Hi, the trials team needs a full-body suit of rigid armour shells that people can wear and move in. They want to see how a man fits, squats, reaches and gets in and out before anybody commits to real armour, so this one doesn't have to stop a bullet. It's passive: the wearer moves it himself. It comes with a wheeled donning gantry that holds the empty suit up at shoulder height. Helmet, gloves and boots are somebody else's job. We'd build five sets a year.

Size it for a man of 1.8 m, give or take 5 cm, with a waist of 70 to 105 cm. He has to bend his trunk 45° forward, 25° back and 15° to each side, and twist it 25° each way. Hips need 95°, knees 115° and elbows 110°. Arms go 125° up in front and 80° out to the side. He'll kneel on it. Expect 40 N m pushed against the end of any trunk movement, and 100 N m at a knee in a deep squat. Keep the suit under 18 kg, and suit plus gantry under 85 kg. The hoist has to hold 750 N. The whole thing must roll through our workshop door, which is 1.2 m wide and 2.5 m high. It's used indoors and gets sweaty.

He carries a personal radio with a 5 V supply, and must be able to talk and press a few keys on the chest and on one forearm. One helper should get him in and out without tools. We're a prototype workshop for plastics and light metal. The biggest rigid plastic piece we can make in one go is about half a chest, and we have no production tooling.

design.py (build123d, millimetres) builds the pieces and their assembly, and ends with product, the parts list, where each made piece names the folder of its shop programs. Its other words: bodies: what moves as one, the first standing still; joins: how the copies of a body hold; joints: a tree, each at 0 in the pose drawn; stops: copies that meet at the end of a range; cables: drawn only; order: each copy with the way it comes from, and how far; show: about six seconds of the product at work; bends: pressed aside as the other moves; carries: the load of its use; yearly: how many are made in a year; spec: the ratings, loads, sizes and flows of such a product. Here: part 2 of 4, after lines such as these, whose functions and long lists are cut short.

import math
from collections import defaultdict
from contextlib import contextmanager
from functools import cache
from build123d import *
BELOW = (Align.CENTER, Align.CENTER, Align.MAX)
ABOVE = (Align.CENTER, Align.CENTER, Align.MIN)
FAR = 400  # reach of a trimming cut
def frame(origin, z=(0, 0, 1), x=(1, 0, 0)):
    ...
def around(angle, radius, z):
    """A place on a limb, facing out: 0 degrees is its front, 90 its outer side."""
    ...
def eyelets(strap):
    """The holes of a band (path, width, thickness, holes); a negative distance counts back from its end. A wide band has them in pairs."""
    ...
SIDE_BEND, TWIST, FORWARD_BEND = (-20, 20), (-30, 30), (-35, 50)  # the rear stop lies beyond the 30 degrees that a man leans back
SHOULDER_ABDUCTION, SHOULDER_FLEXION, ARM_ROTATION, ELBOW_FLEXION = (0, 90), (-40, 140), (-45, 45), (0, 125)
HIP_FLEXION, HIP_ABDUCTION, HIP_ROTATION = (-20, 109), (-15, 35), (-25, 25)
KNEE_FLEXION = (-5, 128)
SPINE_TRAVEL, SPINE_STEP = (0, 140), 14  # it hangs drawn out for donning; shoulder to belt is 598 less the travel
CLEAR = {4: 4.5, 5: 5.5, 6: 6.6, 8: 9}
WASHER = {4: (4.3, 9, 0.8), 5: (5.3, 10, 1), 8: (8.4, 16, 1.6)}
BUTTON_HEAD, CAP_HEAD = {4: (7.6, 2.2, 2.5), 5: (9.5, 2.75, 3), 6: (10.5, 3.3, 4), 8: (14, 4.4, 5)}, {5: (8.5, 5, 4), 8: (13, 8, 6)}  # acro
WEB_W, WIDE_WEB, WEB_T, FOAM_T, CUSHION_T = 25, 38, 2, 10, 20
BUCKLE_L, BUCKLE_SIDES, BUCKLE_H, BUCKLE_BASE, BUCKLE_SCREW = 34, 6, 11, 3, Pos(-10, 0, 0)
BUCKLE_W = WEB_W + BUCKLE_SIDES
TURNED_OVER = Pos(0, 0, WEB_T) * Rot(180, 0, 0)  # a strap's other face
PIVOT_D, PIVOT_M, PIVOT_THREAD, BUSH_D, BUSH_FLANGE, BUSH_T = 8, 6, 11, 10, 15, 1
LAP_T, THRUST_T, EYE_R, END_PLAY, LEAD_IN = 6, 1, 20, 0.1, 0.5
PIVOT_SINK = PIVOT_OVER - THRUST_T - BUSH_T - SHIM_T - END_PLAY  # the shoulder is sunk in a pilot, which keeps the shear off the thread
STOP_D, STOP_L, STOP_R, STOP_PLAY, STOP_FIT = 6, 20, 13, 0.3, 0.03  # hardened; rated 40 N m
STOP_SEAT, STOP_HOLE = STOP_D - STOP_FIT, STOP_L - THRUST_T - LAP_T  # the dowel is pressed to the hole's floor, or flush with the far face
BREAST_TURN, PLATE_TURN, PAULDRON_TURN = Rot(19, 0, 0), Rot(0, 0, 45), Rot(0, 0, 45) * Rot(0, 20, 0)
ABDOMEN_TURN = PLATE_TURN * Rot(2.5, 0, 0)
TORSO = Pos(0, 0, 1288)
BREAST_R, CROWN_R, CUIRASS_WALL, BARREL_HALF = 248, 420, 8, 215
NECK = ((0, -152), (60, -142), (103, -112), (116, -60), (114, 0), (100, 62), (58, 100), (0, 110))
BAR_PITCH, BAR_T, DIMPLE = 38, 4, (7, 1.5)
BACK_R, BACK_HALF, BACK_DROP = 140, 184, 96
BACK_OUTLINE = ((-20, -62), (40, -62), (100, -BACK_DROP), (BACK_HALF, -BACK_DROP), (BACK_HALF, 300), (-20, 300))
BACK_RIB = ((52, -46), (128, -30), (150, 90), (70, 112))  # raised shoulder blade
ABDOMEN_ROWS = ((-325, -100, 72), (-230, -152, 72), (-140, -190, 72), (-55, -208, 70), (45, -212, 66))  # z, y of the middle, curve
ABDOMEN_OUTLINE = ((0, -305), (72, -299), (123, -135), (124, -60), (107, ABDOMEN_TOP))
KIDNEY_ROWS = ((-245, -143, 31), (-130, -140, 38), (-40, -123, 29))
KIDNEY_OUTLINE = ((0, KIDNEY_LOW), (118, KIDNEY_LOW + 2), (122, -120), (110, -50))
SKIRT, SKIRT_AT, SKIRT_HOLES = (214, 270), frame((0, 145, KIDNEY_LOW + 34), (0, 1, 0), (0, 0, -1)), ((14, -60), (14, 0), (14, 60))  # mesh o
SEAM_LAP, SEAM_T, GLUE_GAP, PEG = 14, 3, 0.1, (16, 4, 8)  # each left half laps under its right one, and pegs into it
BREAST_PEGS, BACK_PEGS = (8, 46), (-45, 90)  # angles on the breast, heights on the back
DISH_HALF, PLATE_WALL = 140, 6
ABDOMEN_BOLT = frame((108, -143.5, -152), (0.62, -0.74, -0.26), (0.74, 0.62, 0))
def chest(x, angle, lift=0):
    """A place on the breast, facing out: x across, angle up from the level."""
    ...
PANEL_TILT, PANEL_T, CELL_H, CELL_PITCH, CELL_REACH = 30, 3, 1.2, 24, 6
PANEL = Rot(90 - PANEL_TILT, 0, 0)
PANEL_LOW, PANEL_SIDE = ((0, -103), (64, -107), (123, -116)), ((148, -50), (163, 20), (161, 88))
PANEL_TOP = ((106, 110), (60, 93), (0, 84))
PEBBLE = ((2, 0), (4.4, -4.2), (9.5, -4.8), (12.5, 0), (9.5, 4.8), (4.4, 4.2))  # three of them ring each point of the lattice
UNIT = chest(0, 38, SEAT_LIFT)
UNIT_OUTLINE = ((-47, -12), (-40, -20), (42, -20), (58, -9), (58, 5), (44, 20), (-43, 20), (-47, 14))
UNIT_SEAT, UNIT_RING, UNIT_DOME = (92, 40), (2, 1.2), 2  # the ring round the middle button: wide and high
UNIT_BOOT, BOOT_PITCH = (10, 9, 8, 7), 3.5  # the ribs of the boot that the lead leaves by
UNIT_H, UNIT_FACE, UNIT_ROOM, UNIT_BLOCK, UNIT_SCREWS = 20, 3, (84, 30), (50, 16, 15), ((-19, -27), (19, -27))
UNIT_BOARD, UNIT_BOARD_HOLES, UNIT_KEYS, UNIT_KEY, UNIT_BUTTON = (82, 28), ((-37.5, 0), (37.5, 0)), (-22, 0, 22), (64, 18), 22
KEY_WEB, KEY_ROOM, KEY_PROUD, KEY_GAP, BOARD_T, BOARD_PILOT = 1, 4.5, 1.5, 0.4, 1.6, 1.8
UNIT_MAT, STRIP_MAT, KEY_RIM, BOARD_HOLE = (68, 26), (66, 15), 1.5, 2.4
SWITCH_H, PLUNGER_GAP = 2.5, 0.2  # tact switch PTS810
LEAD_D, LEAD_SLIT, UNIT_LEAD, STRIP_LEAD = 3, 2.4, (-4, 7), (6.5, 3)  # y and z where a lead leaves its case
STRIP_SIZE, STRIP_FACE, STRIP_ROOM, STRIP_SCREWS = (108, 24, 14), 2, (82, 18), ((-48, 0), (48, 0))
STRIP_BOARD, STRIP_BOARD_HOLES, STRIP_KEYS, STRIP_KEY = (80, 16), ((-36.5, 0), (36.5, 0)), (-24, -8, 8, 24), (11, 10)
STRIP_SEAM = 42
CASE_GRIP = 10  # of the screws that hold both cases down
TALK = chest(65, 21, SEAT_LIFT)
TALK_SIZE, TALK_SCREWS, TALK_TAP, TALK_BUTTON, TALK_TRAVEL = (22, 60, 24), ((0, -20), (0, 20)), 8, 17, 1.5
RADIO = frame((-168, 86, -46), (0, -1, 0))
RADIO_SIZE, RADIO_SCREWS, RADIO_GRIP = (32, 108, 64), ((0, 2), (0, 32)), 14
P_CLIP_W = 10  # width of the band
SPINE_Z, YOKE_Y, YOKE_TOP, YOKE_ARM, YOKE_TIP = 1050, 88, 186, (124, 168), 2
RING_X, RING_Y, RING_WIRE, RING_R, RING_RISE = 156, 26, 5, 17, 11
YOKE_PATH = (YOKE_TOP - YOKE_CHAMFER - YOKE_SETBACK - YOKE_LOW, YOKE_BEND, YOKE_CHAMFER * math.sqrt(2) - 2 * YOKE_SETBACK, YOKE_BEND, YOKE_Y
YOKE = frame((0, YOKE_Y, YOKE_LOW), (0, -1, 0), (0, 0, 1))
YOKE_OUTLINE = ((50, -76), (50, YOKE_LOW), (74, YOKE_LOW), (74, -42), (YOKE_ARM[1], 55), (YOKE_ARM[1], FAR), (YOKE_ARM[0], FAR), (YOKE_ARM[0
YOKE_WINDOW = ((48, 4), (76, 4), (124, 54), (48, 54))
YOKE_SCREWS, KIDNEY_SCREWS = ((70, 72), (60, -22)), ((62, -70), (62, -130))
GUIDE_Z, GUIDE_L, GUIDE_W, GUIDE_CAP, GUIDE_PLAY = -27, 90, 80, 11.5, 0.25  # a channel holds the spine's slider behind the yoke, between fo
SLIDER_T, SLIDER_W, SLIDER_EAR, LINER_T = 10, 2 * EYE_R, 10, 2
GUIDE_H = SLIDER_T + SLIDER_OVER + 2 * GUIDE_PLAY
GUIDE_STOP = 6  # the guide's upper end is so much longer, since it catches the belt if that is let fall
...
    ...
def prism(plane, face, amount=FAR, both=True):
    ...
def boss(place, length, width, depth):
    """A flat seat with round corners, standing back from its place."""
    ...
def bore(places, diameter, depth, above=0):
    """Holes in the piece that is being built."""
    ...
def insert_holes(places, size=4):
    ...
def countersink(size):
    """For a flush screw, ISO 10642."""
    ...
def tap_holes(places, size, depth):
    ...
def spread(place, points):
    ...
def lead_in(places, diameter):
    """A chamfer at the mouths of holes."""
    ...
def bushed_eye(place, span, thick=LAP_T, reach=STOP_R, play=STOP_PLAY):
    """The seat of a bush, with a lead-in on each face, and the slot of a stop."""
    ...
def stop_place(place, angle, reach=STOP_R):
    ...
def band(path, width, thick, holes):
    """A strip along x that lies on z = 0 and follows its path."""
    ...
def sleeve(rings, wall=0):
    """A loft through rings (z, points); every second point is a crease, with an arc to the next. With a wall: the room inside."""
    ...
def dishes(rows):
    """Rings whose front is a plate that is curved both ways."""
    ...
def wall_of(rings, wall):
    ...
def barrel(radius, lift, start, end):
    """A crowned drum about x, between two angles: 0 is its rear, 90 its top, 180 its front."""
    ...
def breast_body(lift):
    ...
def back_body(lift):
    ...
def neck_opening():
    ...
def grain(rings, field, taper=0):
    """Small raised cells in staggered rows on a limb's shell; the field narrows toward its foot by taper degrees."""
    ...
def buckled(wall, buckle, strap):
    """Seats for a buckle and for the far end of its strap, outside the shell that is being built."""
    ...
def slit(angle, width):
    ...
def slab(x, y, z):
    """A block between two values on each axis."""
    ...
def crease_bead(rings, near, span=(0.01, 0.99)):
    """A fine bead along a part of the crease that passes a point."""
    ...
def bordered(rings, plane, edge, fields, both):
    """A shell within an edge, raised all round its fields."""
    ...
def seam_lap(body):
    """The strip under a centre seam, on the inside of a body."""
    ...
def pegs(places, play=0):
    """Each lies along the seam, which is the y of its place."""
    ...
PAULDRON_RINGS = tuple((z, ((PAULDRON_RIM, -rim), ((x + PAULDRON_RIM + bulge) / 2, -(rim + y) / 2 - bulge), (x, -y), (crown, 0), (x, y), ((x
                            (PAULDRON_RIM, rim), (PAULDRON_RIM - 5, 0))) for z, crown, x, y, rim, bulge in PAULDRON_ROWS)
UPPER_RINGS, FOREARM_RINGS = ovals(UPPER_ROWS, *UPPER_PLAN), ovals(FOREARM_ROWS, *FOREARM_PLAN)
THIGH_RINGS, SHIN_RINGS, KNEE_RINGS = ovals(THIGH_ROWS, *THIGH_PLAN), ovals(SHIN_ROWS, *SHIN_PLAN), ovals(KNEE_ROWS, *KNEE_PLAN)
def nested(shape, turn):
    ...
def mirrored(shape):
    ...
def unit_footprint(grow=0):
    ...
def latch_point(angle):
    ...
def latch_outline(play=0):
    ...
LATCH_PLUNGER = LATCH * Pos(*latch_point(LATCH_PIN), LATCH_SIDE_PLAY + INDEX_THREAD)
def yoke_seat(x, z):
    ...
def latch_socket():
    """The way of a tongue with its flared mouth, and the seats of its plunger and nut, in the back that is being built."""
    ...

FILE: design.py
@cache
def back_half():
    with BuildPart() as back:
        add(back_body(0))
        add(back_body(3) & prism(Plane.XZ, outline(BACK_RIB, 14)))
        add([back_body(-CUIRASS_WALL), neck_opening()], mode=Mode.SUBTRACT)
        seats = [yoke_seat(*point) for point in YOKE_SCREWS]
        socket = slab((LATCH_X - LAP_T - LATCH_WALL, LATCH_PLUNGER.position.X), (YOKE_TIP, RING_Y + CLIP_SIZE[1] / 2), (YOKE_TOP, FAR))
        pillars = [*(boss(seat, 16, 16, 60) for seat in seats), socket]
        add([pillar & back_body(-CUIRASS_WALL / 2) for pillar in pillars])
        add(boss(BACK_BUCKLE, BUCKLE_L + 2, BUCKLE_W, CUIRASS_WALL))
        add(prism(Plane.XZ, outline(BACK_OUTLINE, 12)), mode=Mode.INTERSECT)
        split(bisect_by=Plane.YZ)
        insert_holes([*seats, BACK_BUCKLE * BUCKLE_SCREW])
        bore(spread(CLIP, CLIP_SCREWS), CLEAR[5], 60)
        bore([yoke_seat(0, LOCK_Z)], LOCK_WINDOW, FAR)  # for the knob of the spine's lock
        latch_socket()
    return back.part


BACK_PEG_PLACES = [frame((0, BACK_R - CUIRASS_WALL / 2, z), (0, 1, 0)) for z in BACK_PEGS]


def make_back_left():
    with BuildPart() as back:
        add(back_half())
        add(seam_lap(back_body) & slab((-FAR, FAR), (NECK[-1][1] + 2, FAR), (LOCK_Z + LOCK_WINDOW / 2 + 2, FAR)))
        add(pegs(BACK_PEG_PLACES))
    return back.part


def make_back_right():
    with BuildPart() as back:
        add(mirrored(back_half()))
        add(pegs(BACK_PEG_PLACES, 0.15), mode=Mode.SUBTRACT)
        seats = spread(RADIO, RADIO_SCREWS)
        add([boss(seat, 16, 16, 30) & back_body(-CUIRASS_WALL / 2) for seat in seats])
        bore(seats, CLEAR[4], 30)
        bore([seat * Pos(0, 0, -RADIO_GRIP) for seat in seats], 9, 20)
    return back.part


@cache
def make_shoulder_cap_left():
    with BuildPart() as cap:
        add(prism(Plane.XY.offset(150), outline(CAP_OUTLINE, 7), both=False))
        add(barrel(BREAST_R, CAP_T, 60, 150), mode=Mode.INTERSECT)
        fillet(cap.faces().filter_by(lambda face: face.normal_at().Z > 0.5)[0].edges(), CAP_BLEND)
        add(boss(CLIP, CLIP_SIZE[0] + 22, CLIP_SIZE[1] + 2, 22))
        add(boss(CAP_SEAT * ANCHOR_MIDDLE, ANCHOR[0] - 4, ANCHOR[1], 6))
        add([boss(CLIP * Pos(0, 0, 15), CLIP_SIZE[0] + 26, CLIP_SIZE[1] + 4, 15), boss(CAP_SEAT * ANCHOR_MIDDLE * Pos(0, 0, 10), ANCHOR[0] + 6, ANCHOR[1] + 2, 10)], mode=Mode.SUBTRACT)
        add([barrel(BREAST_R, 0, 90, 160), back_body(0)], mode=Mode.SUBTRACT)
        insert_holes([CAP_SEAT * BUCKLE_SCREW])
        bore([CAP_SEAT * ANCHOR_SCREW], 7, 2 * CAP_T)
        bore([LATCH_PLUNGER], LATCH_SCOOP, 0, FAR)
        add(boss(CAP_SEAT * TAIL_SLOT_AT, *TAIL_SLOT, 2 * CAP_T), mode=Mode.SUBTRACT)
        bore(spread(CLIP, CLIP_SCREWS), CLEAR[5], 40)
    return cap.part


def make_shoulder_cap_right():
    return mirrored(make_shoulder_cap_left())


def panel_outline():
    with BuildSketch() as sketch:
        with BuildLine():
            for arc in (PANEL_LOW, PANEL_TOP[::-1]):
                Spline(*[(-x, y) for x, y in arc[:0:-1]], *arc)
            for s in (-1, 1):
                edge = [(s * x, y) for x, y in (PANEL_LOW[-1], *PANEL_SIDE, PANEL_TOP[0])]
                Spline(*edge[:-1])
                Line(*edge[-2:])
        make_face()
    return sketch.sketch


def panel_windows():
    """Where the seats of the control unit and of the talk switches come through."""
    talk = boss(PANEL.inverse() * TALK * Pos(0, 0, 10), TALK_SIZE[0] + 1, TALK_SIZE[1] + 1, 25)
    return [prism(Plane(PANEL.inverse() * UNIT), unit_footprint(0.5), 15), talk, mirrored(talk)]


def talk_footprint(grow):
    with BuildSketch() as sketch:
        RectangleRounded(*TALK_SIZE[:2], 5)
        Rectangle(-TALK_PUSH.position.X, TALK_BUTTON + 13, align=(Align.MAX, Align.CENTER))
        offset(amount=grow)
    return sketch.sketch


def panel_cells():
    """Rosettes of three pebbles, with a bar between the lower two, wherever a whole cell has room."""
    with BuildPart() as pebble:
        with BuildSketch(Plane.XY.offset(-CELL_H / 2)):
            add(outline(PEBBLE))
        extrude(amount=1.5 * CELL_H, taper=25)
    with BuildPart() as bar:
        with BuildSketch(Plane.XY.offset(-CELL_H / 2)):
            Rectangle(8, 3.6)
        extrude(amount=1.5 * CELL_H, taper=25)
    field = offset(panel_outline(), -CELL_REACH).face()
    seats = [(UNIT.inverse(), unit_footprint(CELL_REACH).face()), (TALK.inverse(), talk_footprint(CELL_REACH).face())]
    middle, rise, cells = (PEBBLE[0][0] + PEBBLE[3][0]) / 2, CELL_PITCH * math.sqrt(3) / 2, []
    for column in range(-8, 9):
        for row in range(12):
            x, s = column * rise, (row + column % 2 / 2) * CELL_PITCH
            rosette = [(pebble.part, turn, middle, middle) for turn in (90, 210, 330)] + [(bar.part, 270, 7, 0)]
            for cell, turn, out, own in rosette:
                cx, cs = x + out * math.cos(math.radians(turn)), s + out * math.sin(math.radians(turn))
                place = chest(cx, math.degrees(cs / BREAST_R), PANEL_T)
                seen = (PANEL.inverse() * place).position
                left = chest(abs(cx), math.degrees(cs / BREAST_R), PANEL_T)
                if field.is_inside((seen.X, seen.Y)) and not any(seat.is_inside(tuple((back * left).position)[:2]) for back, seat in seats):
                    cells.append(PANEL.inverse() * place * Rot(0, 0, turn) * Pos(-own, 0, 0) * cell)
    return cells


def make_chest_panel():
    with BuildPart() as panel:
        add(PANEL.inverse() * breast_body(PANEL_T))
        add(PANEL.inverse() * barrel(BREAST_R, 0, 60, 210), mode=Mode.SUBTRACT)
        add(prism(Plane.XY.offset(100), panel_outline(), both=False), mode=Mode.INTERSECT)
        add(panel_windows(), mode=Mode.SUBTRACT)
        add(panel_cells(), clean=False)
    return panel.part


def plate_of(rows, half_outline, radius):
    with BuildPart() as plate:
        add(wall_of(dishes(rows), PLATE_WALL))
        add(prism(Plane.XZ.offset(-200), outline(both_sides(half_outline), radius), 500, False), mode=Mode.INTERSECT)
    return plate.part


def across(place, axis="y"):
    """The same place on the wearer's other side; axis is the one along which the piece is symmetric, or mirrored."""
    plane = Plane(place)
    origin, x, z = (Vector(-v.X, v.Y, v.Z) for v in (plane.origin, plane.x_dir, plane.z_dir))
    return frame(origin, -z if axis == "z" else z, -x if axis == "x" else x)


def pair(place):
    return [place, across(place)]


def make_abdomen_plate():
    with BuildPart() as plate:
        add(plate_of(ABDOMEN_ROWS, ABDOMEN_OUTLINE, 22))
        seats, bolts = spread(ABDOMEN_FLAP, FLAP_HOLES[:2]), pair(ABDOMEN_BOLT)
        anchors = [place for hole in eyelets(ABDOMEN_STRAP) for place in pair(ABDOMEN_STRAP_START * hole)]
        add([boss(anchor, 18, 14, 40) & sleeve(dishes(ABDOMEN_ROWS), PLATE_WALL / 2) for anchor in anchors])
        insert_holes(anchors)
        add([boss(seat, 22, WEB_W, 6) for seat in seats] + [boss(bolt * Pos(0, 0, -1.5), 14, 14, 17) for bolt in bolts])
        bore([bolt * ABDOMEN_EYE for bolt in bolts], FLANK_CORD + 1, 8, 8)
        bore(seats, 5, 20)
        bore(bolts, 9, 0, 10)
        insert_holes(bolts)
    return nested(plate.part, ABDOMEN_TURN)


def make_kidney_plate():
    with BuildPart() as plate:
        add(plate_of(KIDNEY_ROWS, KIDNEY_OUTLINE, 22), rotation=(0, 0, 180))
        seats = [yoke_seat(s * x, z) for x, z in KIDNEY_SCREWS for s in (1, -1)]
        add([boss(seat, 18, 18, 60) & (Rot(0, 0, 180) * sleeve(dishes(KIDNEY_ROWS), PLATE_WALL / 2)) for seat in seats])
        insert_holes(seats)
        studs = spread(SKIRT_AT, SKIRT_HOLES)
        add([boss(stud, 16, 16, 14) - (Rot(0, 0, 180) * sleeve(dishes(KIDNEY_ROWS), PLATE_WALL / 2)) for stud in studs])
        bore(studs, 5, 16)
        bore(pair(KIDNEY_EYE), FLANK_CORD + 1, 20)
    return nested(plate.part, PLATE_TURN)


SEAT_STUDS = [hole * TURNED_OVER for hole in spread(SEAT_FLAP, FLAP_HOLES[:2])]


def make_seat_plate():
    """Hangs from the back of the belt, with its hollow side to the wearer."""
    rings, edge, turn = dishes(SEAT_ROWS), outline(both_sides(SEAT_OUTLINE), 16), Rot(0, 0, 180)
    seam = offset(edge, -SEAT_SEAM[0]) - offset(edge, -sum(SEAT_SEAM))
    with BuildPart() as plate:
        add(turn * wall_of(rings, PLATE_WALL + 3))
        add(prism(Plane.XZ.offset(-200), edge, both=False), mode=Mode.INTERSECT)
        add(prism(Plane.XZ.offset(-200), offset(edge, -SEAT_RIM), both=False) & (turn * sleeve(rings, PLATE_WALL)), mode=Mode.SUBTRACT)  # leaves a raised rim
        add(prism(Plane.XZ.offset(-200), seam, both=False) & (turn * sleeve(rings, PLATE_WALL + 2)), mode=Mode.SUBTRACT)
        add(slab((-SEAT_BAND[0] / 2, SEAT_BAND[0] / 2), (0, FAR), SEAT_BAND[1]) & (turn * (sleeve(rings, PLATE_WALL / 2) - sleeve(rings, PLATE_WALL + 2))))
        seats = [SEAT.inverse() * stud for stud in SEAT_STUDS]
        add([boss(seat, 20, 20, 40) & (turn * sleeve(rings, PLATE_WALL / 2)) for seat in seats])
        insert_holes(seats)
    return plate.part


def make_pauldron():
    pivot = PAULDRON.inverse() * SHOULDER_PIVOT
    strap = PAULDRON.inverse() * UPPER * ARM_STRAP_START * eyelets(ARM_STRAP)[0]
    straps = [strap, Pos(0, -2 * strap.position.Y, 0) * strap]  # one for each shoulder
    with BuildPart() as pauldron:
        add(wall_of(PAULDRON_RINGS, SHELL_WALL))
        _, _, x, y, *_ = PAULDRON_ROWS[2]
        for side in (-1, 1):
            add(crease_bead(PAULDRON_RINGS, (x, side * y, PAULDRON_ROWS[2][0])))
        add(prism(Plane.XZ, outline(PAULDRON_OUTLINE, 6)), mode=Mode.INTERSECT)
        add([seat & sleeve(PAULDRON_RINGS, SHELL_WALL / 2) for seat in (boss(pivot, 2 * EYE_R, 2 * EYE_R, 70), *(boss(one, 22, WEB_W, 40) for one in straps))])
        bore([pivot], PIVOT_D + 0.2, PIVOT_SINK)
        insert_holes([pivot * Pos(0, 0, -PIVOT_SINK)], PIVOT_M)
        insert_holes(straps)
        bore([stop_place(pivot, s * sum(SHOULDER_FLEXION) / 2) for s in (-1, 1)], STOP_D + 0.1, STOP_L - THRUST_T - HANGER_T)  # the dowel is bonded; one hole for each shoulder
    return nested(pauldron.part, PAULDRON_TURN)


@cache
def make_upper_arm_left():
    edge = outline(UPPER_OUTLINE, 10)
    with BuildPart() as shell:
        add(bordered(UPPER_RINGS, Plane.XZ, edge, [offset(edge, -BORDER)], True))
        add([boss(seat, 14, 18, ARM_GRIP) for seat in ARM_BOLTS])
        add(slab((0, ARM_SEAT), (-WEB_W / 2 - 1, WEB_W / 2 + 1), (-FAR, 0)), mode=Mode.SUBTRACT)
        bore(ARM_BOLTS, CLEAR[4], 20)
        bore([bolt * Pos(0, 0, -ARM_GRIP) for bolt in ARM_BOLTS], 9, 10)
        buckled(SHELL_WALL, ARM_BUCKLE, ARM_BAND)
        add(slab((-FAR, ARM_NOTCH[0]), (-FAR, 0), ARM_NOTCH[1]), mode=Mode.SUBTRACT)
        add(grain(UPPER_RINGS, UPPER_GRAIN), clean=False)
    return shell.part


def make_upper_arm_right():
    seat = across(ARM_CLIP)
    with BuildPart() as shell:
        add(mirrored(make_upper_arm_left()), clean=False)
        add(boss(seat * Pos(-3, 0, 0), 20, P_CLIP_W + 2, 7), clean=False)
        bore([seat], 5, 2 * SHELL_WALL)
    return shell.part


ELBOW_ANCHOR = FOREARM.inverse() * UPPER * ELBOW_STRAP_START * eyelets(ELBOW_STRAP)[2]


@cache
def make_forearm_left():
    with BuildPart() as shell:
        add(wall_of(FOREARM_RINGS, SHELL_WALL))
        add(prism(Plane.YZ, outline(FOREARM_SIDE, 10)), mode=Mode.INTERSECT)
        add(prism(Plane.XZ, outline(FOREARM_INNER_CUT, 10)), mode=Mode.SUBTRACT)
        bore([WRIST_SCALLOP[0]], 2 * WRIST_SCALLOP[1], 0, FAR)
        add(boss(ELBOW_ANCHOR, 20, 20, 25) & sleeve(FOREARM_RINGS, SHELL_WALL / 2))
        insert_holes([ELBOW_ANCHOR])
        buckled(SHELL_WALL, FOREARM_BUCKLE, WRIST_STRAP)
        add(boss(FOREARM_STUD * Pos(0, 0, 5), 14, 36, 8))
        slit(*FOREARM_GAP)
    return shell.part


def make_forearm_right():
    seat, more = across(STRIP), P_CLIP_W + 4
    with BuildPart() as shell:
        add(mirrored(make_forearm_left()))
        add(boss(seat * Pos(more / 2, 0, 0), STRIP_SIZE[0] + more, STRIP_SIZE[1], 7.5))
        add(boss(seat * Pos(more / 2, 0, 10), STRIP_SIZE[0] + more + 2, STRIP_SIZE[1] + 2, 10), mode=Mode.SUBTRACT)
        bore([*spread(seat, STRIP_SCREWS), seat * STRIP_CLIP], 5, 14)
    return shell.part


def knee_place(x, z, inward=False):
    return frame((x, KNEE_Y, z), (-1 if inward else 1, 0, 0), (0, 0, -1))


def bar_seat(rings, wall, face, heights, head, hole=CLEAR[5], room=11):
    """A seat for a knee bar inside the shell that is being built, and its screws' holes."""
    add(boss(knee_place(face, sum(heights) / 2, True), abs(heights[1] - heights[0]) + 24, KNEE_BAR_W - 2, 40) & sleeve(rings, wall / 2))
    bore([knee_place(head, z) for z in heights], hole, head - face, 0)
    bore([knee_place(head, z) for z in heights], room, 0, 15)


STRUT_SEATS = [STRUT_START * hole for hole in eyelets(STRUT)]


def lane(width, y, z):
    return slab((LEG_IN - width / 2, LEG_IN + width / 2), y, z)

def thigh_wall(wall):
    with BuildPart() as shell:
        add(wall_of(THIGH_RINGS, wall))
        add(prism(Plane.YZ, outline(THIGH_TOP + THIGH_BOTTOM, 10)), mode=Mode.INTERSECT)
        add(prism(Plane.XZ, outline(THIGH_FRONT_CUT, 8), FAR, False), mode=Mode.SUBTRACT)
        add(prism(Plane.XZ, outline(THIGH_REAR_CUT, 8), -FAR, False), mode=Mode.SUBTRACT)
    return shell.part


def rim_zone(lap=0):
    edge = [(y + RIM_SHIFT[0] * (1 + lap / RIM_LAP), z + RIM_SHIFT[1] - lap) for y, z in THIGH_TOP]
    return prism(Plane.YZ.offset(RIM_FROM), outline((*edge, (edge[-1][0], FAR), (edge[0][0], FAR))), both=False)


@cache
def make_thigh_left():
    low, high = REEL_Z - REEL_FOOT[0] / 2 - 2 * LANE_RIB[2], FORK_NOTCH[1] + 5
    with BuildPart() as rib:
        add(boss(frame((LEG_IN, LANE_RIB[1], (low + high) / 2), (0, 1, 0)), LANE_RIB[0], high - low, 24))
        chamfer(rib.faces().sort_by(Axis.Y)[-1].edges(), LANE_RIB[2])
    with BuildPart() as shell:
        add(thigh_wall(THIGH_WALL))
        add(crease_bead(THIGH_RINGS, around(THIGH_PLAN[0][1], 95, 120).position, THIGH_BEAD))
        add([boss(seat, 16, 18, 16) & sleeve(THIGH_RINGS, THIGH_WALL / 2) for seat in STRUT_SEATS])
        add(rib.part - sleeve(THIGH_RINGS, THIGH_WALL / 2))
        add(rim_zone(), mode=Mode.SUBTRACT)
        add(lane(WEB_W + 2, (50, LANE_Y + WEB_T + 0.3), (REEL_Z, FAR)), mode=Mode.SUBTRACT)
        with Locations(REEL):
            Box(REEL_D + 1, REEL_W + 1, 2 * REEL_D, mode=Mode.SUBTRACT)
        add([lane(TONGUE_POCKET[0], (50, TONGUE_POCKET[1]), (TONGUE_POCKET[2], FAR)), lane(FORK_NOTCH[0], (50, FAR), (FORK_NOTCH[1], FAR))], mode=Mode.SUBTRACT)
        insert_holes([*STRUT_SEATS, *spread(REEL, REEL_SCREWS)])
        bore([hole for at in REST_PLACES for hole in spread(REST_SEAT * Pos(at, 0, 0), REST_SCREWS)], CLEAR[4], REST_GRIP)
        add(boss(knee_place(KNEE_X + THIGH_BAR_T, 0), 2 * THIGH_BAR_SCREWS[0], KNEE_BAR_W + 2, THIGH_BAR_T), mode=Mode.SUBTRACT)  # room for the bar's edge
        bar_seat(THIGH_RINGS, THIGH_WALL, KNEE_X + THIGH_BAR_T, THIGH_BAR_SCREWS, THIGH_BAR_SEAT)
        buckled(THIGH_WALL, THIGH_BUCKLE, THIGH_STRAP)
    return nested(shell.part, PLATE_TURN)


def make_thigh_right():
    return mirrored(make_thigh_left())


@cache
def make_thigh_rim_left():
    with BuildPart() as rim:
        add(thigh_wall(THIGH_RIM))
        add(rim_zone(RIM_LAP), mode=Mode.INTERSECT)
        add(slab((-FAR, FAR), (-FAR, FAR), (0, FAR)) - rim_zone() - sleeve(THIGH_RINGS, THIGH_WALL + GLUE_GAP), mode=Mode.SUBTRACT)  # leaves a lip that laps inside the shell
        add(slab((-FAR, LEG_IN + FORK_NOTCH[0] / 2), (50, FAR), (0, FAR)), mode=Mode.SUBTRACT)
    return rim.part


def make_thigh_rim_right():
    return mirrored(make_thigh_rim_left())


@cache
def make_shin_left():
    with BuildPart() as shell:
        add(wall_of(SHIN_RINGS, SHELL_WALL))
        add(prism(Plane.YZ, outline(SHIN_SIDE, 10)), mode=Mode.INTERSECT)
        add(crease_bead(SHIN_RINGS, around(SHIN_PLAN[0][1], 66, -200).position, SHIN_BEAD))
        add(boss(knee_place(KNEE_X - THRUST_T, SHIN_BAR_SCREWS[1] / 2), KNEE_BAR_W + 2 - SHIN_BAR_SCREWS[1], KNEE_BAR_W + 2, LAP_T), mode=Mode.SUBTRACT)  # room for the bar's edge
        bar_seat(SHIN_RINGS, SHELL_WALL, KNEE_X - THRUST_T, SHIN_BAR_SCREWS, SHIN_BAR_SEAT, SHIN_SLEEVE[0] + 0.2, SHIN_SLEEVE[1] + 1)
        add([boss(rib, *KNEE_RIB, KNEE_GRIP + 1) for rib in KNEE_RIBS])
        bore(KNEE_SCREWS, CLEAR[5], 20)
        bore([seat * Pos(0, 0, -KNEE_GRIP) for seat in KNEE_SCREWS], WASHER[5][1] + 1, 10)
        for buckle in SHIN_BUCKLES:
            buckled(SHELL_WALL, buckle, SHIN_STRAP)
        slit(*SHIN_GAP)
    return shell.part


def make_shin_right():
    return mirrored(make_shin_left())


@cache
def make_knee_cap_left():
    seats = [seat * Rot(180, 0, 0) for seat in KNEE_SCREWS]
    with BuildPart() as cap:
        add(bordered(KNEE_RINGS, Plane(around(KNEE_RIDGE, 0, 0)), outline(KNEE_OUTLINE, 10), [outline(field, 5) for field in KNEE_FIELDS], False))
        add([boss(rib * Rot(180, 0, 0), *KNEE_RIB, 40) & sleeve(KNEE_RINGS, SHELL_WALL / 2) for rib in KNEE_RIBS])
        insert_holes(seats, 5)
        add(grain(KNEE_RINGS, KNEE_GRAIN[0], 20) + grain(KNEE_RINGS, KNEE_GRAIN[1], -11), clean=False)
    return cap.part


def make_knee_cap_right():
    return mirrored(make_knee_cap_left())


# ================================================================ Frame of the suit

def swing(span, sense=1):
    """Where a dowel stands, and the slot that it needs, for a member that turns through a span about the screw."""
    middle, half = sense * sum(span) / 2, (span[1] - span[0]) / 2
    return middle, (-half, half)


def flat_piece(face, thick, holes=()):
    """A blank on z = 0, with holes (points, diameter)."""
    with BuildPart() as blank:
        with BuildSketch():
            add(face)
            for points, diameter in holes:
                with Locations(*points):
                    Circle(diameter / 2, mode=Mode.SUBTRACT)
        extrude(amount=thick)
    return blank.part


def link_outline(eye, end, half, blend=12):
    """An eye at the origin, and a narrower bar that runs along x to a round end."""
    with BuildSketch() as sketch:
        Circle(eye)
        with Locations((end / 2, 0)):
            SlotCenterToCenter(abs(end), 2 * half)
        fillet(sketch.vertices().filter_by(lambda v: abs(abs(v.Y) - half) < 0.01 and abs(math.hypot(v.X, v.Y) - eye) < 0.01), blend)
    return sketch.sketch


def arch(radius, length):
    """Round about the origin, and square at the far end of x."""
    with BuildSketch() as sketch:
        Circle(radius)
        with Locations((length / 2, 0)):
            Rectangle(abs(length), 2 * radius)
    return sketch.sketch


# Every lap pivot is a place on the tapped face, with z toward the screw's head
SIDE_PIVOT = frame((0, YOKE_Y + LINER_T + GUIDE_PLAY + SLIDER_T + THRUST_T, SPINE_Z), (0, -1, 0), (0, 0, -1))
TWIST_PIVOT = frame((0, SPINE_Y, TWIST_Z), (0, 0, -1), (-1, 0, 0))
BEND_PIVOT = frame((SACRUM_HALF, SPINE_Y, BEND_Z), (1, 0, 0), (0, 0, -1))
KNEE_PIVOT = knee_place(KNEE_X, 0, True)
SPINE = Pos(0, SPINE_Y, TWIST_Z)
BEND_STOP, BEND_SLOT = swing(FORWARD_BEND)


def member(pivot, thick=LAP_T):
    """The outer face of the bushed member of a lap pivot."""
    return pivot * Pos(0, 0, THRUST_T + thick)


def pilot(pivot):
    bore([pivot], PIVOT_D, PIVOT_SINK)
    lead_in([pivot], PIVOT_D)


def dowel_seat(pivot, stop, depth=STOP_HOLE, reach=STOP_R):
    bore([stop_place(pivot, stop, reach)], STOP_SEAT, depth)
    lead_in([stop_place(pivot, stop, reach)], STOP_SEAT)


def lap_seat(pivot, stop, depth):
    bore([pivot], PIVOT_M, depth)
    pilot(pivot)
    dowel_seat(pivot, stop)


def blind_lap_seat(pivot):
    tap_holes([pivot], PIVOT_M, BLIND_TAP)
    pilot(pivot)
    dowel_seat(pivot, 0)


def thrust_washer(radius, reach):
    return flat_piece(Circle(radius), THRUST_T, [([(0, 0)], BUSH_D + 0.4), ([(reach, 0)], STOP_D + 0.3)])


def make_knee_washer():
    return thrust_washer(KNEE_EYE_R, KNEE_STOP_R)


def make_thrust_washer():
    return thrust_washer(EYE_R, STOP_R)


def yoke_outline():
    with BuildSketch() as sketch:
        add(outline(both_sides(YOKE_OUTLINE)))
        fillet(sketch.vertices().filter_by(lambda v: v.Y < 120), 10)
        add([outline([(s * x, z) for x, z in YOKE_WINDOW], 8) for s in (1, -1)], mode=Mode.SUBTRACT)
    return sketch.sketch


YOKE_HOLES = [(s * x, z) for x, z in YOKE_SCREWS + KIDNEY_SCREWS for s in (1, -1)]
LINER = frame((0, YOKE_Y, GUIDE_Z), (0, 1, 0), (-1, 0, 0))
GUIDE = LINER * Pos(0, 0, LINER_T)
GUIDE_LOCK = Pos(0, LOCK_Z - GUIDE_Z, GUIDE_H)
GUIDE_HOLES = [(x * (SLIDER_W / 2 + ROLLER_PLAY + ROLLER[1] / 2), z * ROLLER_PITCH / 2) for x in (-1, 1) for z in (-1, 1)]
YOKE_TAPS = [frame((s * RING_X + x, RING_Y + y, YOKE_TOP)) for s in (1, -1) for x, y in CLIP_SCREWS] + spread(LINER, GUIDE_HOLES)


def make_yoke():
    with BuildPart() as yoke:
        add(YOKE * band(YOKE_PATH, FAR, LAP_T, ()))
        add(prism(Plane.XZ, yoke_outline()), mode=Mode.INTERSECT)
        bore([yoke_seat(*point) for point in YOKE_HOLES], CLEAR[4], 0, LAP_T)
        bore(YOKE_TAPS, 5, LAP_T)
    return yoke.part


def make_spine_guide():
    with BuildPart() as guide:
        with BuildSketch():
            with Locations((0, (GUIDE_STOP - GUIDE_FOOT) / 2)):
                RectangleRounded(GUIDE_W, GUIDE_L + GUIDE_STOP + GUIDE_FOOT, 5)
        extrude(amount=GUIDE_H + GUIDE_CAP)
        Box(SLIDER_W + 2, FAR, GUIDE_H, align=ABOVE, mode=Mode.SUBTRACT)
        bore(spread(Location(), GUIDE_HOLES), ROLLER[1] + 1.5, 0, GUIDE_H)
        with Locations(*spread(Pos(0, 0, GUIDE_H), GUIDE_HOLES)):  # each bears on the inner ring of a roller
            Cylinder(4, GUIDE_H - WASHER[5][2] - ROLLER[2], align=BELOW)
        bore(spread(Location(), GUIDE_HOLES), CLEAR[5], 0, GUIDE_H + GUIDE_CAP)
        with Locations(GUIDE_LOCK):
            Cylinder(LOCK_BOSS / 2, INDEX_THREAD, align=ABOVE)
        bore([GUIDE_LOCK], INDEX_D + INDEX_PLAY, 0, INDEX_THREAD)
        add(prism(Plane(GUIDE_LOCK), hexagon(INDEX_NUT[0] + INDEX_PLAY), INDEX_NUT[1] + INDEX_PLAY, False), mode=Mode.SUBTRACT)
    return guide.part


def make_guide_liner():
    return flat_piece(RectangleRounded(GUIDE_W, GUIDE_L, 5), LINER_T, [(GUIDE_HOLES, CLEAR[5])])


LATCH_HOLES = [([latch_point(LATCH_PIN)], LATCH_HOLE), ([latch_point(angle) for angle in LATCH_SCREWS], CLEAR[4])]


def make_latch_tongue():
    return flat_piece(latch_outline(), LAP_T, LATCH_HOLES)


SLIDER_GUIDE, SLIDER_LOCK = (SPINE_Z - TORSO.position.Z - z for z in (GUIDE_Z, LOCK_Z))
SLIDER_HOLES = [(SLIDER_LOCK + at, 0) for at in range(SPINE_TRAVEL[0], SPINE_TRAVEL[1] + 1, SPINE_STEP)]


def make_spine_slider():
    """Lies about z = 0, with x down the spine; its two pairs of ears meet the ends of the guide."""
    top, foot = SLIDER_GUIDE - GUIDE_L / 2 - GUIDE_STOP, SLIDER_GUIDE + GUIDE_L / 2 + GUIDE_FOOT + SPINE_TRAVEL[1]
    with BuildPart() as slider:
        with BuildSketch():
            add(arch(EYE_R, top))
            with Locations((top - SLIDER_EAR / 2, 0), (foot + SLIDER_EAR / 2, 0)):
                RectangleRounded(SLIDER_EAR, SLIDER_W + 2 * SLIDER_EAR, 3)
            with Locations(*SLIDER_HOLES):
                Circle(INDEX_HOLE / 2, mode=Mode.SUBTRACT)
        extrude(amount=SLIDER_T / 2, both=True)
        bushed_eye(Pos(0, 0, SLIDER_T / 2), SIDE_BEND, SLIDER_T, play=2 * STOP_PLAY)  # the laser cuts no narrower slot in this plate
    return slider.part


def make_ring_clip():
    with BuildPart() as clip:
        with BuildSketch():
            RectangleRounded(*CLIP_SIZE[:2], 4)
        extrude(amount=CLIP_SIZE[2])
        bore(spread(Location(), CLIP_SCREWS), CLEAR[5], 0, CLIP_SIZE[2])
        Box(CLIP_SIZE[0], *CLIP_GROOVE, align=ABOVE, mode=Mode.SUBTRACT)
    return clip.part


def make_anchor_plate():
    with BuildSketch() as sketch:
        with Locations(ANCHOR_MIDDLE):
            RectangleRounded(*ANCHOR, 12)
        with Locations(TAIL_SLOT_AT):
            RectangleRounded(*TAIL_SLOT, 1, mode=Mode.SUBTRACT)
    return flat_piece(sketch.sketch, ANCHOR_T, [([BUCKLE_SCREW], CLEAR[4]), ([ANCHOR_SCREW], CLEAR[6])])


ARM_PLATE_HOLES = [(ARM_BOLTS[0].inverse() * bolt).position.X for bolt in ARM_BOLTS]


def make_arm_plate():
    with BuildSketch() as sketch:
        with Locations((ARM_PLATE_HOLES[-1] / 2, 0)):
            SlotCenterToCenter(ARM_PLATE_HOLES[-1], ARM_PLATE[0])
    return flat_piece(sketch.sketch, ARM_PLATE[1], [([(x, 0) for x in ARM_PLATE_HOLES], 4)])


def make_side_bar():
    ends = [(0, s * BAR_PITCH / 2) for s in (-1, 1)]
    with BuildSketch() as sketch:
        Rectangle(7, BAR_PITCH)
        with Locations(*ends):
            Circle(6.5)
        fillet(sketch.vertices().filter_by(lambda v: abs(abs(v.X) - 3.5) < 0.01), 4)
    return flat_piece(sketch.sketch, BAR_T, [(ends, CLEAR[4])])


def make_shoulder_hanger():
    with BuildPart() as hanger:
        add(band(HANGER_PATH, 2 * EYE_R, HANGER_T, (HANGER_HOLE,)))
        with BuildSketch(Plane(HANGER_EYE)):
            Rectangle(EYE_R, 2 * EYE_R, align=(Align.MIN, Align.CENTER))
            Circle(EYE_R, mode=Mode.SUBTRACT)
        extrude(amount=HANGER_T, mode=Mode.SUBTRACT)
        bushed_eye(member(HANGER.inverse() * SHOULDER_PIVOT, HANGER_T), swing(SHOULDER_FLEXION)[1], HANGER_T)
    return hanger.part


def make_upper_vertebra():
    pivot = SPINE.inverse() * SIDE_PIVOT
    with BuildPart() as vertebra:
        add(prism(Plane(pivot), arch(EYE_R, VERTEBRA), -VERTEBRA_T, False))
        Box(2 * EYE_R, 2 * EYE_R - 2, VERTEBRA_FOOT, align=ABOVE)
        lap_seat(pivot, 0, VERTEBRA_T)
        blind_lap_seat(SPINE.inverse() * TWIST_PIVOT)
    return vertebra.part


def make_lower_vertebra():
    flange, eye = (member(SPINE.inverse() * pivot, LOWER_T) for pivot in (TWIST_PIVOT, BEND_PIVOT))
    with BuildPart() as vertebra:
        add(prism(Plane(flange), arch(EYE_R, -LOWER_LEG_X - LOWER_T), -LOWER_T, False))
        add(prism(Plane(eye), arch(EYE_R, BEND_Z - TWIST_Z + THRUST_T), -LOWER_T, False))
        fillet(vertebra.edges().filter_by(Axis.Y).sort_by_distance((LOWER_LEG_X, 0, flange.position.Z))[0], LOWER_ROOT)
        bushed_eye(flange, TWIST, LOWER_T)
        bushed_eye(eye, BEND_SLOT, LOWER_T)
    return vertebra.part


SACRUM, SACRUM_LEDGE = Pos(0, SPINE_Y, BEND_Z), BELT_Z + BELT[1] / 2 - 1 - BEND_Z
SACRUM_TAPS = [frame((0, SPINE_Y, z), (0, -1, 0)) for z in SACRUM_SCREWS]


def make_sacrum():
    """Its ledge stands on the belt plate's edge."""
    ledge, foot = SACRUM_LEDGE, SACRUM_SCREWS[0] - 12 - BEND_Z
    with BuildPart() as sacrum:
        with BuildSketch(Plane.YZ):
            with BuildLine():
                ThreePointArc((-EYE_R, 0), (0, EYE_R), (EYE_R, 0))
                Polyline((EYE_R, 0), (EYE_R, -EYE_R), (SACRUM_T, ledge), (SACRUM_T, foot), (0, foot), (0, ledge), (-BELT_PLATE_T, ledge), (-EYE_R, -EYE_R), (-EYE_R, 0))
            make_face()
        extrude(amount=SACRUM_HALF, both=True)
        lap_seat(SACRUM.inverse() * BEND_PIVOT, BEND_STOP, 2 * SACRUM_HALF)
        bore([SACRUM.inverse() * place for place in SACRUM_TAPS], 5, SACRUM_T)
    return sacrum.part


BELT_PLATE = frame((0, BELT_Y + BELT_PLATE_T, BELT_Z), (0, -1, 0))
RINGED = [(s * BRACKET_PITCH / 2, BRACKET_Z) for s in (-1, 1)]  # in the hip bracket
EARS = [(s * (HIP.position.X + x), HIP.position.Z + z - BELT_Z) for s in (1, -1) for x, z in RINGED]
SACRUM_HOLES = [(0, z - BELT_Z) for z in SACRUM_SCREWS]
SEAT_HOLES = [(y, SEAT_FLAP.position.Z + x - BELT_Z) for x, y in FLAP_HOLES[2:]]
BELT_TAPS = [(EARS, 6), (BELT_HOLES + SEAT_HOLES, 4)]


def make_belt_plate():
    ear = RINGED_D / 2
    with BuildSketch() as sketch:
        Rectangle(2 * (EARS[1][0] + ear), BELT[1] - 2)
        for x, z in EARS:
            with Locations((x, z)):
                add(arch(ear, -z), rotation=90)
        fillet(sketch.vertices().filter_by(lambda v: abs(v.Y) == BELT[1] / 2 - 1 and (v.Y > 0 or abs(v.X) < EARS[1][0])), 6)
        with Locations(*[(s * x, 0) for s in (-1, 1) for x in (60, 130)]):
            RectangleRounded(42, 36, 8, mode=Mode.SUBTRACT)
    return flat_piece(sketch.sketch, BELT_PLATE_T, [(SACRUM_HOLES, CLEAR[5]), *BELT_TAPS])


BRACKET = frame((0, BRACKET_Y + LAP_T, 0), (0, -1, 0))  # about the hip
LUG_TAPS = [frame((0, BRACKET_Y, z), (0, 1, 0)) for z in LUG_SCREWS]
HIP_PIN = frame((-FORK_GAP / 2, 0, 0), (1, 0, 0), (0, 0, -1))
HIP_SLOT = tuple(HIP_TILT.orientation.X - angle for angle in HIP_FLEXION[::-1])


def make_hip_bracket():
    with BuildSketch() as sketch:
        with Locations((0, BRACKET_Z)):
            SlotCenterToCenter(BRACKET_PITCH, RINGED_D)
    return flat_piece(sketch.sketch, LAP_T, [(RINGED, CLEAR[6]), ([(0, z) for z in LUG_SCREWS], CLEAR[5])])


def make_ringed_washer():
    with BuildPart() as washer:
        Cylinder(RINGED_D / 2, RINGED_T, align=ABOVE)
        chamfer(washer.edges().sort_by(Axis.Z)[-1], 0.5)
        bore([Pos(0, 0, RINGED_T)], RINGED_CUP[0], RINGED_CUP[1])
        bore([Pos(0, 0, RINGED_T)], CLEAR[6], RINGED_T)
    return washer.part


def make_hip_lug():
    """Its ledge lies under the bracket's edge."""
    with BuildPart() as lug:
        with BuildSketch(Plane.YZ):
            with BuildLine():
                end = math.degrees(math.asin(LUG_LEDGE / LUG_R))
                nose = CenterArc((0, 0), LUG_R, 155, 205 + end)
                Polyline(nose @ 1, (BRACKET_Y, LUG_LEDGE), (BRACKET_Y, LUG_TOP), (BRACKET_Y - LUG_NECK, LUG_TOP), nose @ 0)
            make_face()
        extrude(amount=LUG_W / 2, both=True)
        bushed_eye(HIP_PIN * Pos(0, 0, (FORK_GAP + LUG_W) / 2), HIP_SLOT, LUG_W)
        tap_holes(LUG_TAPS, 5, LUG_TAP)
    return lug.part


def make_hip_fork():
    cheek = HIP_PIN * Pos(0, 0, FORK_GAP + FORK_CHEEK)
    with BuildPart() as fork:
        add(prism(Plane(cheek), arch(FORK_R, FORK_BRIDGE), -2 * FORK_HALF, False))
        add(prism(Plane(ABDUCTION_PIVOT), link_outline(EYE_R, FORK_BRIDGE - FORK_L, TAIL_W / 2, 6), -TAIL_T, False))
        fillet(fork.edges().filter_by(Axis.Y).filter_by(lambda e: abs(e.center().Z + FORK_BRIDGE) < 0.01 and abs(e.center().X) < FORK_HALF - 1), 5.2)
        with BuildSketch(Plane.XZ):
            RectangleRounded(FORK_GAP, 2 * FORK_THROAT, 5.5)
        extrude(amount=FORK_R, both=True, mode=Mode.SUBTRACT)
        bore([cheek], PIVOT_D, FORK_CHEEK)
        lead_in([cheek], PIVOT_D)
        bore([cheek], PIVOT_M, 2 * FORK_HALF)
        dowel_seat(cheek, 0, 2 * FORK_HALF)
        lap_seat(ABDUCTION_PIVOT, 180, TAIL_T)
    return fork.part


def make_hip_tongue():
    """Lies about z = 0, with x down the leg; it is turned over for the other hip."""
    with BuildPart() as tongue:
        with BuildSketch():
            Circle(EYE_R)
            add(outline((*TONGUE_OUTLINE, *((x, -y) for x, y in TONGUE_OUTLINE[::-1])), 3))
            with Locations(*[(x, 0) for x in TONGUE_SCREWS]):
                Circle(2, mode=Mode.SUBTRACT)
        extrude(amount=LAP_T / 2, both=True)
        bushed_eye(Pos(0, 0, LAP_T / 2), tuple(180 - angle for angle in HIP_ABDUCTION[::-1]))
    return tongue.part


DOG_SEATS = [Pos(at - TONGUE_SCREWS[0], 0, LAP_T) for at in TONGUE_SCREWS]


def make_hip_dog():
    """Clamps the strap to the back of the tongue; its lower end stands on the rest."""
    with BuildPart() as dog:
        with BuildSketch():
            with Locations(((DOG_L - DOG_W) / 2, 0)):
                SlotOverall(DOG_L, DOG_W)
        extrude(amount=LAP_T)
        bore(DOG_SEATS, CLEAR[4], LAP_T)
        with Locations(*DOG_SEATS):
            add(countersink(4), mode=Mode.SUBTRACT)
    return dog.part


def make_hip_rest():
    return flat_piece(RectangleRounded(*REST[:2], 2), REST[2], [(REST_SCREWS, 4)])


def make_thigh_strut():
    with BuildPart() as strut:
        add(band(*STRUT))
        with Locations(*[hole * Pos(0, 0, STRUT[2]) for hole in eyelets(STRUT)]):
            add(countersink(4), mode=Mode.SUBTRACT)
    return strut.part


def make_thigh_bar():
    """Lies about z = 0, with x down the leg."""
    with BuildPart() as bar:
        add(prism(Plane.XY, link_outline(KNEE_EYE_R, -THIGH_BAR_SCREWS[1], KNEE_BAR_W / 2), THIGH_BAR_T / 2))
        bore([Pos(0, 0, THIGH_BAR_T / 2)], PIVOT_M, THIGH_BAR_T)
        pilot(Pos(0, 0, THIGH_BAR_T / 2))
        dowel_seat(Pos(0, 0, THIGH_BAR_T / 2), KNEE_STOP, reach=KNEE_STOP_R)
        bore([Pos(-z, 0, THIGH_BAR_T / 2) for z in THIGH_BAR_SCREWS], 5, THIGH_BAR_T)
    return bar.part


def make_shin_bar():
    """It is turned over for the other knee."""
    with BuildPart() as bar:
        add(prism(Plane.XY, link_outline(KNEE_EYE_R, -SHIN_BAR_SCREWS[1], KNEE_BAR_W / 2), LAP_T / 2))
        bushed_eye(Pos(0, 0, LAP_T / 2), tuple(KNEE_STOP + angle for angle in KNEE_FLEXION), reach=KNEE_STOP_R)
        bore([Pos(-z, 0, LAP_T / 2) for z in SHIN_BAR_SCREWS], 5, LAP_T)
    return bar.part


def make_shin_sleeve():
    """Its flange lies on the shell at z = 0, and its end stands on the shin bar."""
    (body, flange, thick), hole, deep = SHIN_SLEEVE, CLEAR[5] / 2, SHIN_BAR_SEAT - KNEE_X + THRUST_T
    return turned(((hole, -deep), (body / 2, -deep), (body / 2, 0), (flange / 2, 0), (flange / 2, thick), (hole, thick)))


# ================================================================ Webbing and pads

def make_shoulder_strap():
    return band(*SHOULDER_STRAP)


def make_long_shoulder_strap():
    return band(*LONG_SHOULDER_STRAP)


def make_belt_strap():
    return band(*BELT_STRAP)


def make_abdomen_strap():
    return band(*ABDOMEN_STRAP)


def make_hip_strap():
    return band(*HIP_STRAP)


def make_arm_strap():
    return band(*ARM_STRAP)


def make_arm_band():
    return band(*ARM_BAND)


def make_elbow_strap():
    return band(*ELBOW_STRAP)


def make_wrist_strap():
    return band(*WRIST_STRAP)


def make_thigh_strap():
    return band(*THIGH_STRAP)


def make_shin_strap():
    return band(*SHIN_STRAP)


def make_side_strap():
    return band(*SIDE_STRAP)


def make_waist_strap():
    return band(*WAIST_STRAP)


def make_wing_strap():
    return band(*WING_STRAP)


def make_strap_tail():
    return band(*STRAP_TAIL)


def make_plate_flap():
    with BuildSketch() as sketch:
        RectangleRounded(*FLAP, 6, align=(Align.MIN, Align.CENTER))
    return flat_piece(sketch.sketch, WEB_T, [(FLAP_HOLES, CLEAR[4])])


def make_back_skirt():
    with BuildSketch() as sketch:
        RectangleRounded(*SKIRT, 12, align=(Align.MIN, Align.CENTER))
    return flat_piece(sketch.sketch, WEB_T, [(SKIRT_HOLES, CLEAR[4])])


BELT_CUTS = [(BELT_HOLES, CLEAR[4]), (SACRUM_HOLES, 11)]  # the large ones clear screw heads


def make_belt():
    with BuildPart() as belt:
        add(band(*BELT))
        for points, diameter in BELT_CUTS:
            bore(spread(BELT_START.inverse() * BELT_PLATE * Pos(0, 0, BELT_PLATE_T), points), diameter, 0, BELT[2])
    return belt.part

def make_lumbar_pad():
    return flat_piece(outline(both_sides(LUMBAR_OUTLINE), 10), CUSHION_T)


def make_chest_pad():
    return band(*CHEST_PAD)


def make_limb_pad():
    return band(*LIMB_PAD)


def make_thigh_pad():
    return band(*THIGH_PAD)


def make_back_pad():
    return flat_piece(outline(both_sides(BACK_PAD), 18), CUSHION_T, [(both_sides(YOKE_SCREWS), 15)])


def make_knee_cushion():
    return band(*KNEE_CUSHION)


def make_knee_pad():
    return flat_piece(Circle(KNEE_PAD[0] / 2), FOAM_T, [([(0, 0)], KNEE_PAD[1])])


def make_shoulder_pad():
    return flat_piece(RectangleRounded(*SHOULDER_PAD, 10), FOAM_T)


# ================================================================ Control unit and forearm keypad

def unit_keys(grow=0):
    with BuildSketch() as keys:
        Rectangle(*UNIT_KEY)
        Circle(UNIT_BUTTON / 2 + UNIT_RING[0], mode=Mode.SUBTRACT)
        fillet(keys.vertices(), 1)
        Circle(UNIT_BUTTON / 2)
        if grow:
            offset(amount=grow)
    return keys.sketch


def strip_keys(grow=0):
    with BuildSketch() as keys:
        with Locations(*[(x, 0) for x in STRIP_KEYS]):
            RectangleRounded(STRIP_KEY[0] + 2 * grow, STRIP_KEY[1] + 2 * grow, 2 + grow)
    return keys.sketch


def hollow_case(height, face, room, keys, board_holes, screws, lead):
    """The room for a board under its keys, in the case that is being built."""
    board = Pos(0, 0, height - face - KEY_ROOM)
    Box(*room, height - face, align=ABOVE, mode=Mode.SUBTRACT)
    with Locations(*spread(board, board_holes)):
        Cylinder(3, KEY_ROOM, align=ABOVE)
    bore(spread(board, board_holes), BOARD_PILOT, 0, KEY_ROOM + face - 1)
    add(prism(Plane.XY.offset(height), keys, -face, False), mode=Mode.SUBTRACT)
    bore(spread(Pos(0, 0, CASE_GRIP), screws), CLEAR[4], CASE_GRIP)
    bore(spread(Pos(0, 0, CASE_GRIP), screws), 8.4, 0, height)
    bore([frame((room[0] / 2, *lead), (1, 0, 0), (0, 1, 0))], LEAD_D, 0, FAR)  # grips the lead, which is pressed in from below with its plug on
    with Locations((room[0] / 2, lead[0], 0)):
        Box(FAR, LEAD_SLIT, lead[1], align=(Align.MIN, Align.CENTER, Align.MIN), mode=Mode.SUBTRACT)


def make_control_case():
    with BuildPart() as case:
        with BuildSketch():
            add(outline(UNIT_OUTLINE, 5))
        extrude(amount=UNIT_H)
        chamfer(case.edges().group_by(Axis.Z)[-1], 2.5)
        with BuildSketch():
            with Locations((0, UNIT_SCREWS[0][1] + 2)):
                RectangleRounded(UNIT_BLOCK[0], UNIT_BLOCK[1] + 4, 4)
        extrude(amount=UNIT_BLOCK[2])
        with BuildSketch(Plane.XY.offset(UNIT_H)):  # a line round the keys
            RectangleRounded(UNIT_KEY[0] + 10, UNIT_KEY[1] + 11, 4)
            RectangleRounded(UNIT_KEY[0] + 7.6, UNIT_KEY[1] + 8.6, 2.8, mode=Mode.SUBTRACT)
        extrude(amount=-0.8, mode=Mode.SUBTRACT)
        with BuildSketch(Plane.XY.offset(UNIT_H)):
            Circle(UNIT_BUTTON / 2 + UNIT_RING[0] - KEY_GAP)
            Circle(UNIT_BUTTON / 2 + KEY_GAP, mode=Mode.SUBTRACT)
        extrude(amount=UNIT_RING[1])
        for k, rib in enumerate(UNIT_BOOT, 1):
            with Locations(frame((UNIT_OUTLINE[3][0] + k * BOOT_PITCH, *UNIT_LEAD), (1, 0, 0), (0, 1, 0))):
                Cylinder(rib / 2, BOOT_PITCH / 2, align=BELOW)
                Cylinder(rib / 2 - 0.8, 2 * BOOT_PITCH, align=BELOW)
        hollow_case(UNIT_H, UNIT_FACE, UNIT_ROOM, unit_keys(KEY_GAP), UNIT_BOARD_HOLES, UNIT_SCREWS, UNIT_LEAD)
    return case.part


def make_keypad_case():
    with BuildPart() as case:
        with BuildSketch():
            RectangleRounded(*STRIP_SIZE[:2], 5)
        extrude(amount=STRIP_SIZE[2])
        chamfer(case.edges().group_by(Axis.Z)[-1], 2)
        with BuildSketch(Plane.XY.offset(STRIP_SIZE[2])):  # a seam parts each end block from the keys
            with Locations(*[(s * STRIP_SEAM, 0) for s in (-1, 1)]):
                Rectangle(1.2, STRIP_SIZE[1])
        extrude(amount=-0.8, mode=Mode.SUBTRACT)
        hollow_case(STRIP_SIZE[2], STRIP_FACE, STRIP_ROOM, strip_keys(KEY_GAP), STRIP_BOARD_HOLES, STRIP_SCREWS, STRIP_LEAD)
    return case.part


def key_mat(size, keys, face, switches):
    """Stands with its rim on the board at z = 0; a plunger ends just over each switch."""
    with BuildPart() as mat:
        with BuildSketch():
            RectangleRounded(*size, 2)
        extrude(amount=KEY_ROOM)
        with BuildSketch():
            RectangleRounded(size[0] - 2 * KEY_RIM, size[1] - 2 * KEY_RIM, 1)
        extrude(amount=KEY_ROOM - KEY_WEB, mode=Mode.SUBTRACT)
        with Locations(*[(x, 0, SWITCH_H + PLUNGER_GAP) for x in switches]):
            Cylinder(2, KEY_ROOM - SWITCH_H - PLUNGER_GAP, align=ABOVE)
        add(prism(Plane.XY.offset(KEY_ROOM), keys, face + KEY_PROUD, False))
        chamfer(mat.edges().group_by(Axis.Z)[-1], 0.6)
    return mat.part


def make_control_keys():
    top, radius = KEY_ROOM + UNIT_FACE + KEY_PROUD, UNIT_BUTTON / 2 - 1
    with BuildPart() as mat:
        add(key_mat(UNIT_MAT, unit_keys(), UNIT_FACE, UNIT_KEYS))
        with BuildSketch(Plane.XZ):
            with BuildLine():
                TangentArc((0, top + UNIT_DOME), (radius, top), tangent=(1, 0))
                Polyline((radius, top), (0, top), (0, top + UNIT_DOME))
            make_face()
        revolve(axis=Axis.Z)
    return mat.part


def make_keypad_keys():
    return key_mat(STRIP_MAT, strip_keys(), STRIP_FACE, STRIP_KEYS)


def make_control_board():
    return flat_piece(Rectangle(*UNIT_BOARD), BOARD_T, [(UNIT_BOARD_HOLES, BOARD_HOLE)])


def make_keypad_board():
    return flat_piece(Rectangle(*STRIP_BOARD), BOARD_T, [(STRIP_BOARD_HOLES, BOARD_HOLE)])


# ================================================================ Gantry

SLOT_PLACES = [Rot(0, 0, turn) * Pos(x, CORE_X) for turn in (0, 180) for x in (-CORE_X, CORE_X)] + [Rot(0, 0, turn) * Pos(0, PROFILE[0] / 2) for turn in (90, 270)]


@cache
def profile_section():
    with BuildSketch() as section:
        RectangleRounded(*PROFILE, PROFILE_R)
        with Locations(*SLOT_PLACES):
            add(outline(both_sides(SLOT)), mode=Mode.SUBTRACT)
            with Locations(*[(x, 0) for x in FACE_LINES]):
                Rectangle(0.8, 0.8, rotation=45, mode=Mode.SUBTRACT)
        add(outline(both_sides(HOLLOW)), mode=Mode.SUBTRACT)
        with Locations(*END_HOLES):
            Circle(CORE_D / 2, mode=Mode.SUBTRACT)
    return section.sketch


def end_taps(length, both=True):
    return spread(Rot(180, 0, 0), END_HOLES) + (spread(Pos(0, 0, length), END_HOLES) if both else [])


def rail_holes(beams):
    """In a leg or top arm: (place, depth) of the bolts for the post, and for the beams that cross it."""
    post = [(frame((x, CORE_X, POST_Y - GANTRY_FRONT), (0, 1, 0)), PROFILE[1]) for x, _ in END_HOLES]
    return post + [(frame((PROFILE[0] / 2, 0, y + x - GANTRY_FRONT), (1, 0, 0), (0, 1, 0)), PROFILE[0]) for y in beams for x, _ in END_HOLES]


def profile(length, both=True, holes=()):
    with BuildPart() as bar:
        extrude(profile_section(), amount=length)
        bore(end_taps(length, both), 8, END_TAP)
        for place, depth in holes:
            bore([place], CLEAR[8], depth)
    return bar.part


def make_gantry_leg():
    return profile(LEG_L, True, rail_holes([CROSS_Y]))


def make_top_arm():
    return profile(ARM_L, False, rail_holes(BEAM_Y))


def make_post():
    return profile(POST_L)


def make_cross_beam():
    return profile(CROSS_L)


def make_brace():
    return profile(BRACE_L)


def make_boom():
    return profile(BOOM_L)


NUB_TAPS = [frame((s * PROFILE[0] / 2, 0, NUB_L), (s, 0, 0), (0, 1, 0)) for s in (1, -1)]


def make_pivot_nub():
    with BuildPart() as nub:
        add(prism(Plane((0, 0, NUB_L), x_dir=(0, 0, -1), z_dir=(1, 0, 0)), arch(CORE_X, NUB_L), PROFILE[0] / 2))
        seats = spread(Pos(0, 0, NUB_FLOOR), END_HOLES)
        bore(seats, CLEAR[8], NUB_FLOOR)
        bore(seats, HEAD_ROOM, 0, NUB_L + CORE_X)
        bore(NUB_TAPS, 8, CORE_X)
    return nub.part


def make_gusset():
    with BuildSketch() as sketch:
        add(outline(GUSSET_HOLES))
        offset(amount=GUSSET_R)
    return flat_piece(sketch.sketch, GUSSET_T, [(GUSSET_HOLES, CLEAR[8])])


def make_tie_plate():
    with BuildSketch() as sketch:
        with Locations((0, PIVOT_OFF / 2)):
            RectangleRounded(PROFILE[1] - 4, PIVOT_OFF + 2 * GUSSET_R, 4)
    return flat_piece(sketch.sketch, GUSSET_T, [(TIE_HOLES, CLEAR[8])])


def make_end_cap():
    return flat_piece(RectangleRounded(*PROFILE, PROFILE_R), END_T, [(END_HOLES, CLEAR[8])])


def make_castor_block():
    """Hangs from z = 0."""
    with BuildPart() as block:
        with BuildSketch():
            RectangleRounded(*BLOCK[:2], PROFILE_R)
        extrude(amount=-BLOCK[2])
        bore([Location()], CASTOR_STEM[0], BLOCK[2])
        bore(spread(Location(), BLOCK_SCREWS), CLEAR[8], BLOCK[2])
        bore(spread(Pos(0, 0, -BLOCK_GRIP), BLOCK_SCREWS), HEAD_ROOM, BLOCK[2])
    return block.part


# ================================================================ Bought parts

def turned(points):
    with BuildPart() as solid:
        with BuildSketch(Plane.XZ):
            add(outline(points))
        revolve(axis=Axis.Z)
    return solid.part


def key_socket(top, key, depth):
    add(prism(Plane.XY.offset(top), hexagon(key), -depth, False), mode=Mode.SUBTRACT)


def hexagon(across_flats):
    with BuildSketch() as sketch:
        RegularPolygon(across_flats / 2, 6, major_radius=False)
    return sketch.sketch


def wire(edges, diameter):
    """Round wire or cord along a smooth line."""
    line = Wire(edges)
    with BuildPart() as solid:
        with BuildSketch(Plane(line @ 0, z_dir=line % 0)):
            Circle(diameter / 2)
        sweep(path=line)
    return solid.part


@cache
def make_button_screw(size, length):
    across_head, high, key = BUTTON_HEAD[size]
    with BuildPart() as screw:
        with BuildSketch(Plane.XZ):
            with BuildLine():
                ThreePointArc((across_head / 2, 0.15 * high), (0.38 * across_head, 0.68 * high), (0.62 * key, high))
                Polyline((0.62 * key, high), (0, high), (0, -length), (size / 2, -length), (size / 2, 0), (across_head / 2, 0), (across_head / 2, 0.15 * high))
            make_face()
        revolve(axis=Axis.Z)
        key_socket(high, key, 0.6 * high)
    return screw.part


@cache
def make_cap_screw(size, length):
    across_head, high, key = CAP_HEAD[size]
    with BuildPart() as screw:
        Cylinder(across_head / 2, high, align=ABOVE)
        chamfer(screw.edges().sort_by(Axis.Z)[-1], size / 10)
        Cylinder(size / 2, length, align=BELOW)
        key_socket(high, key, 0.55 * high)
    return screw.part
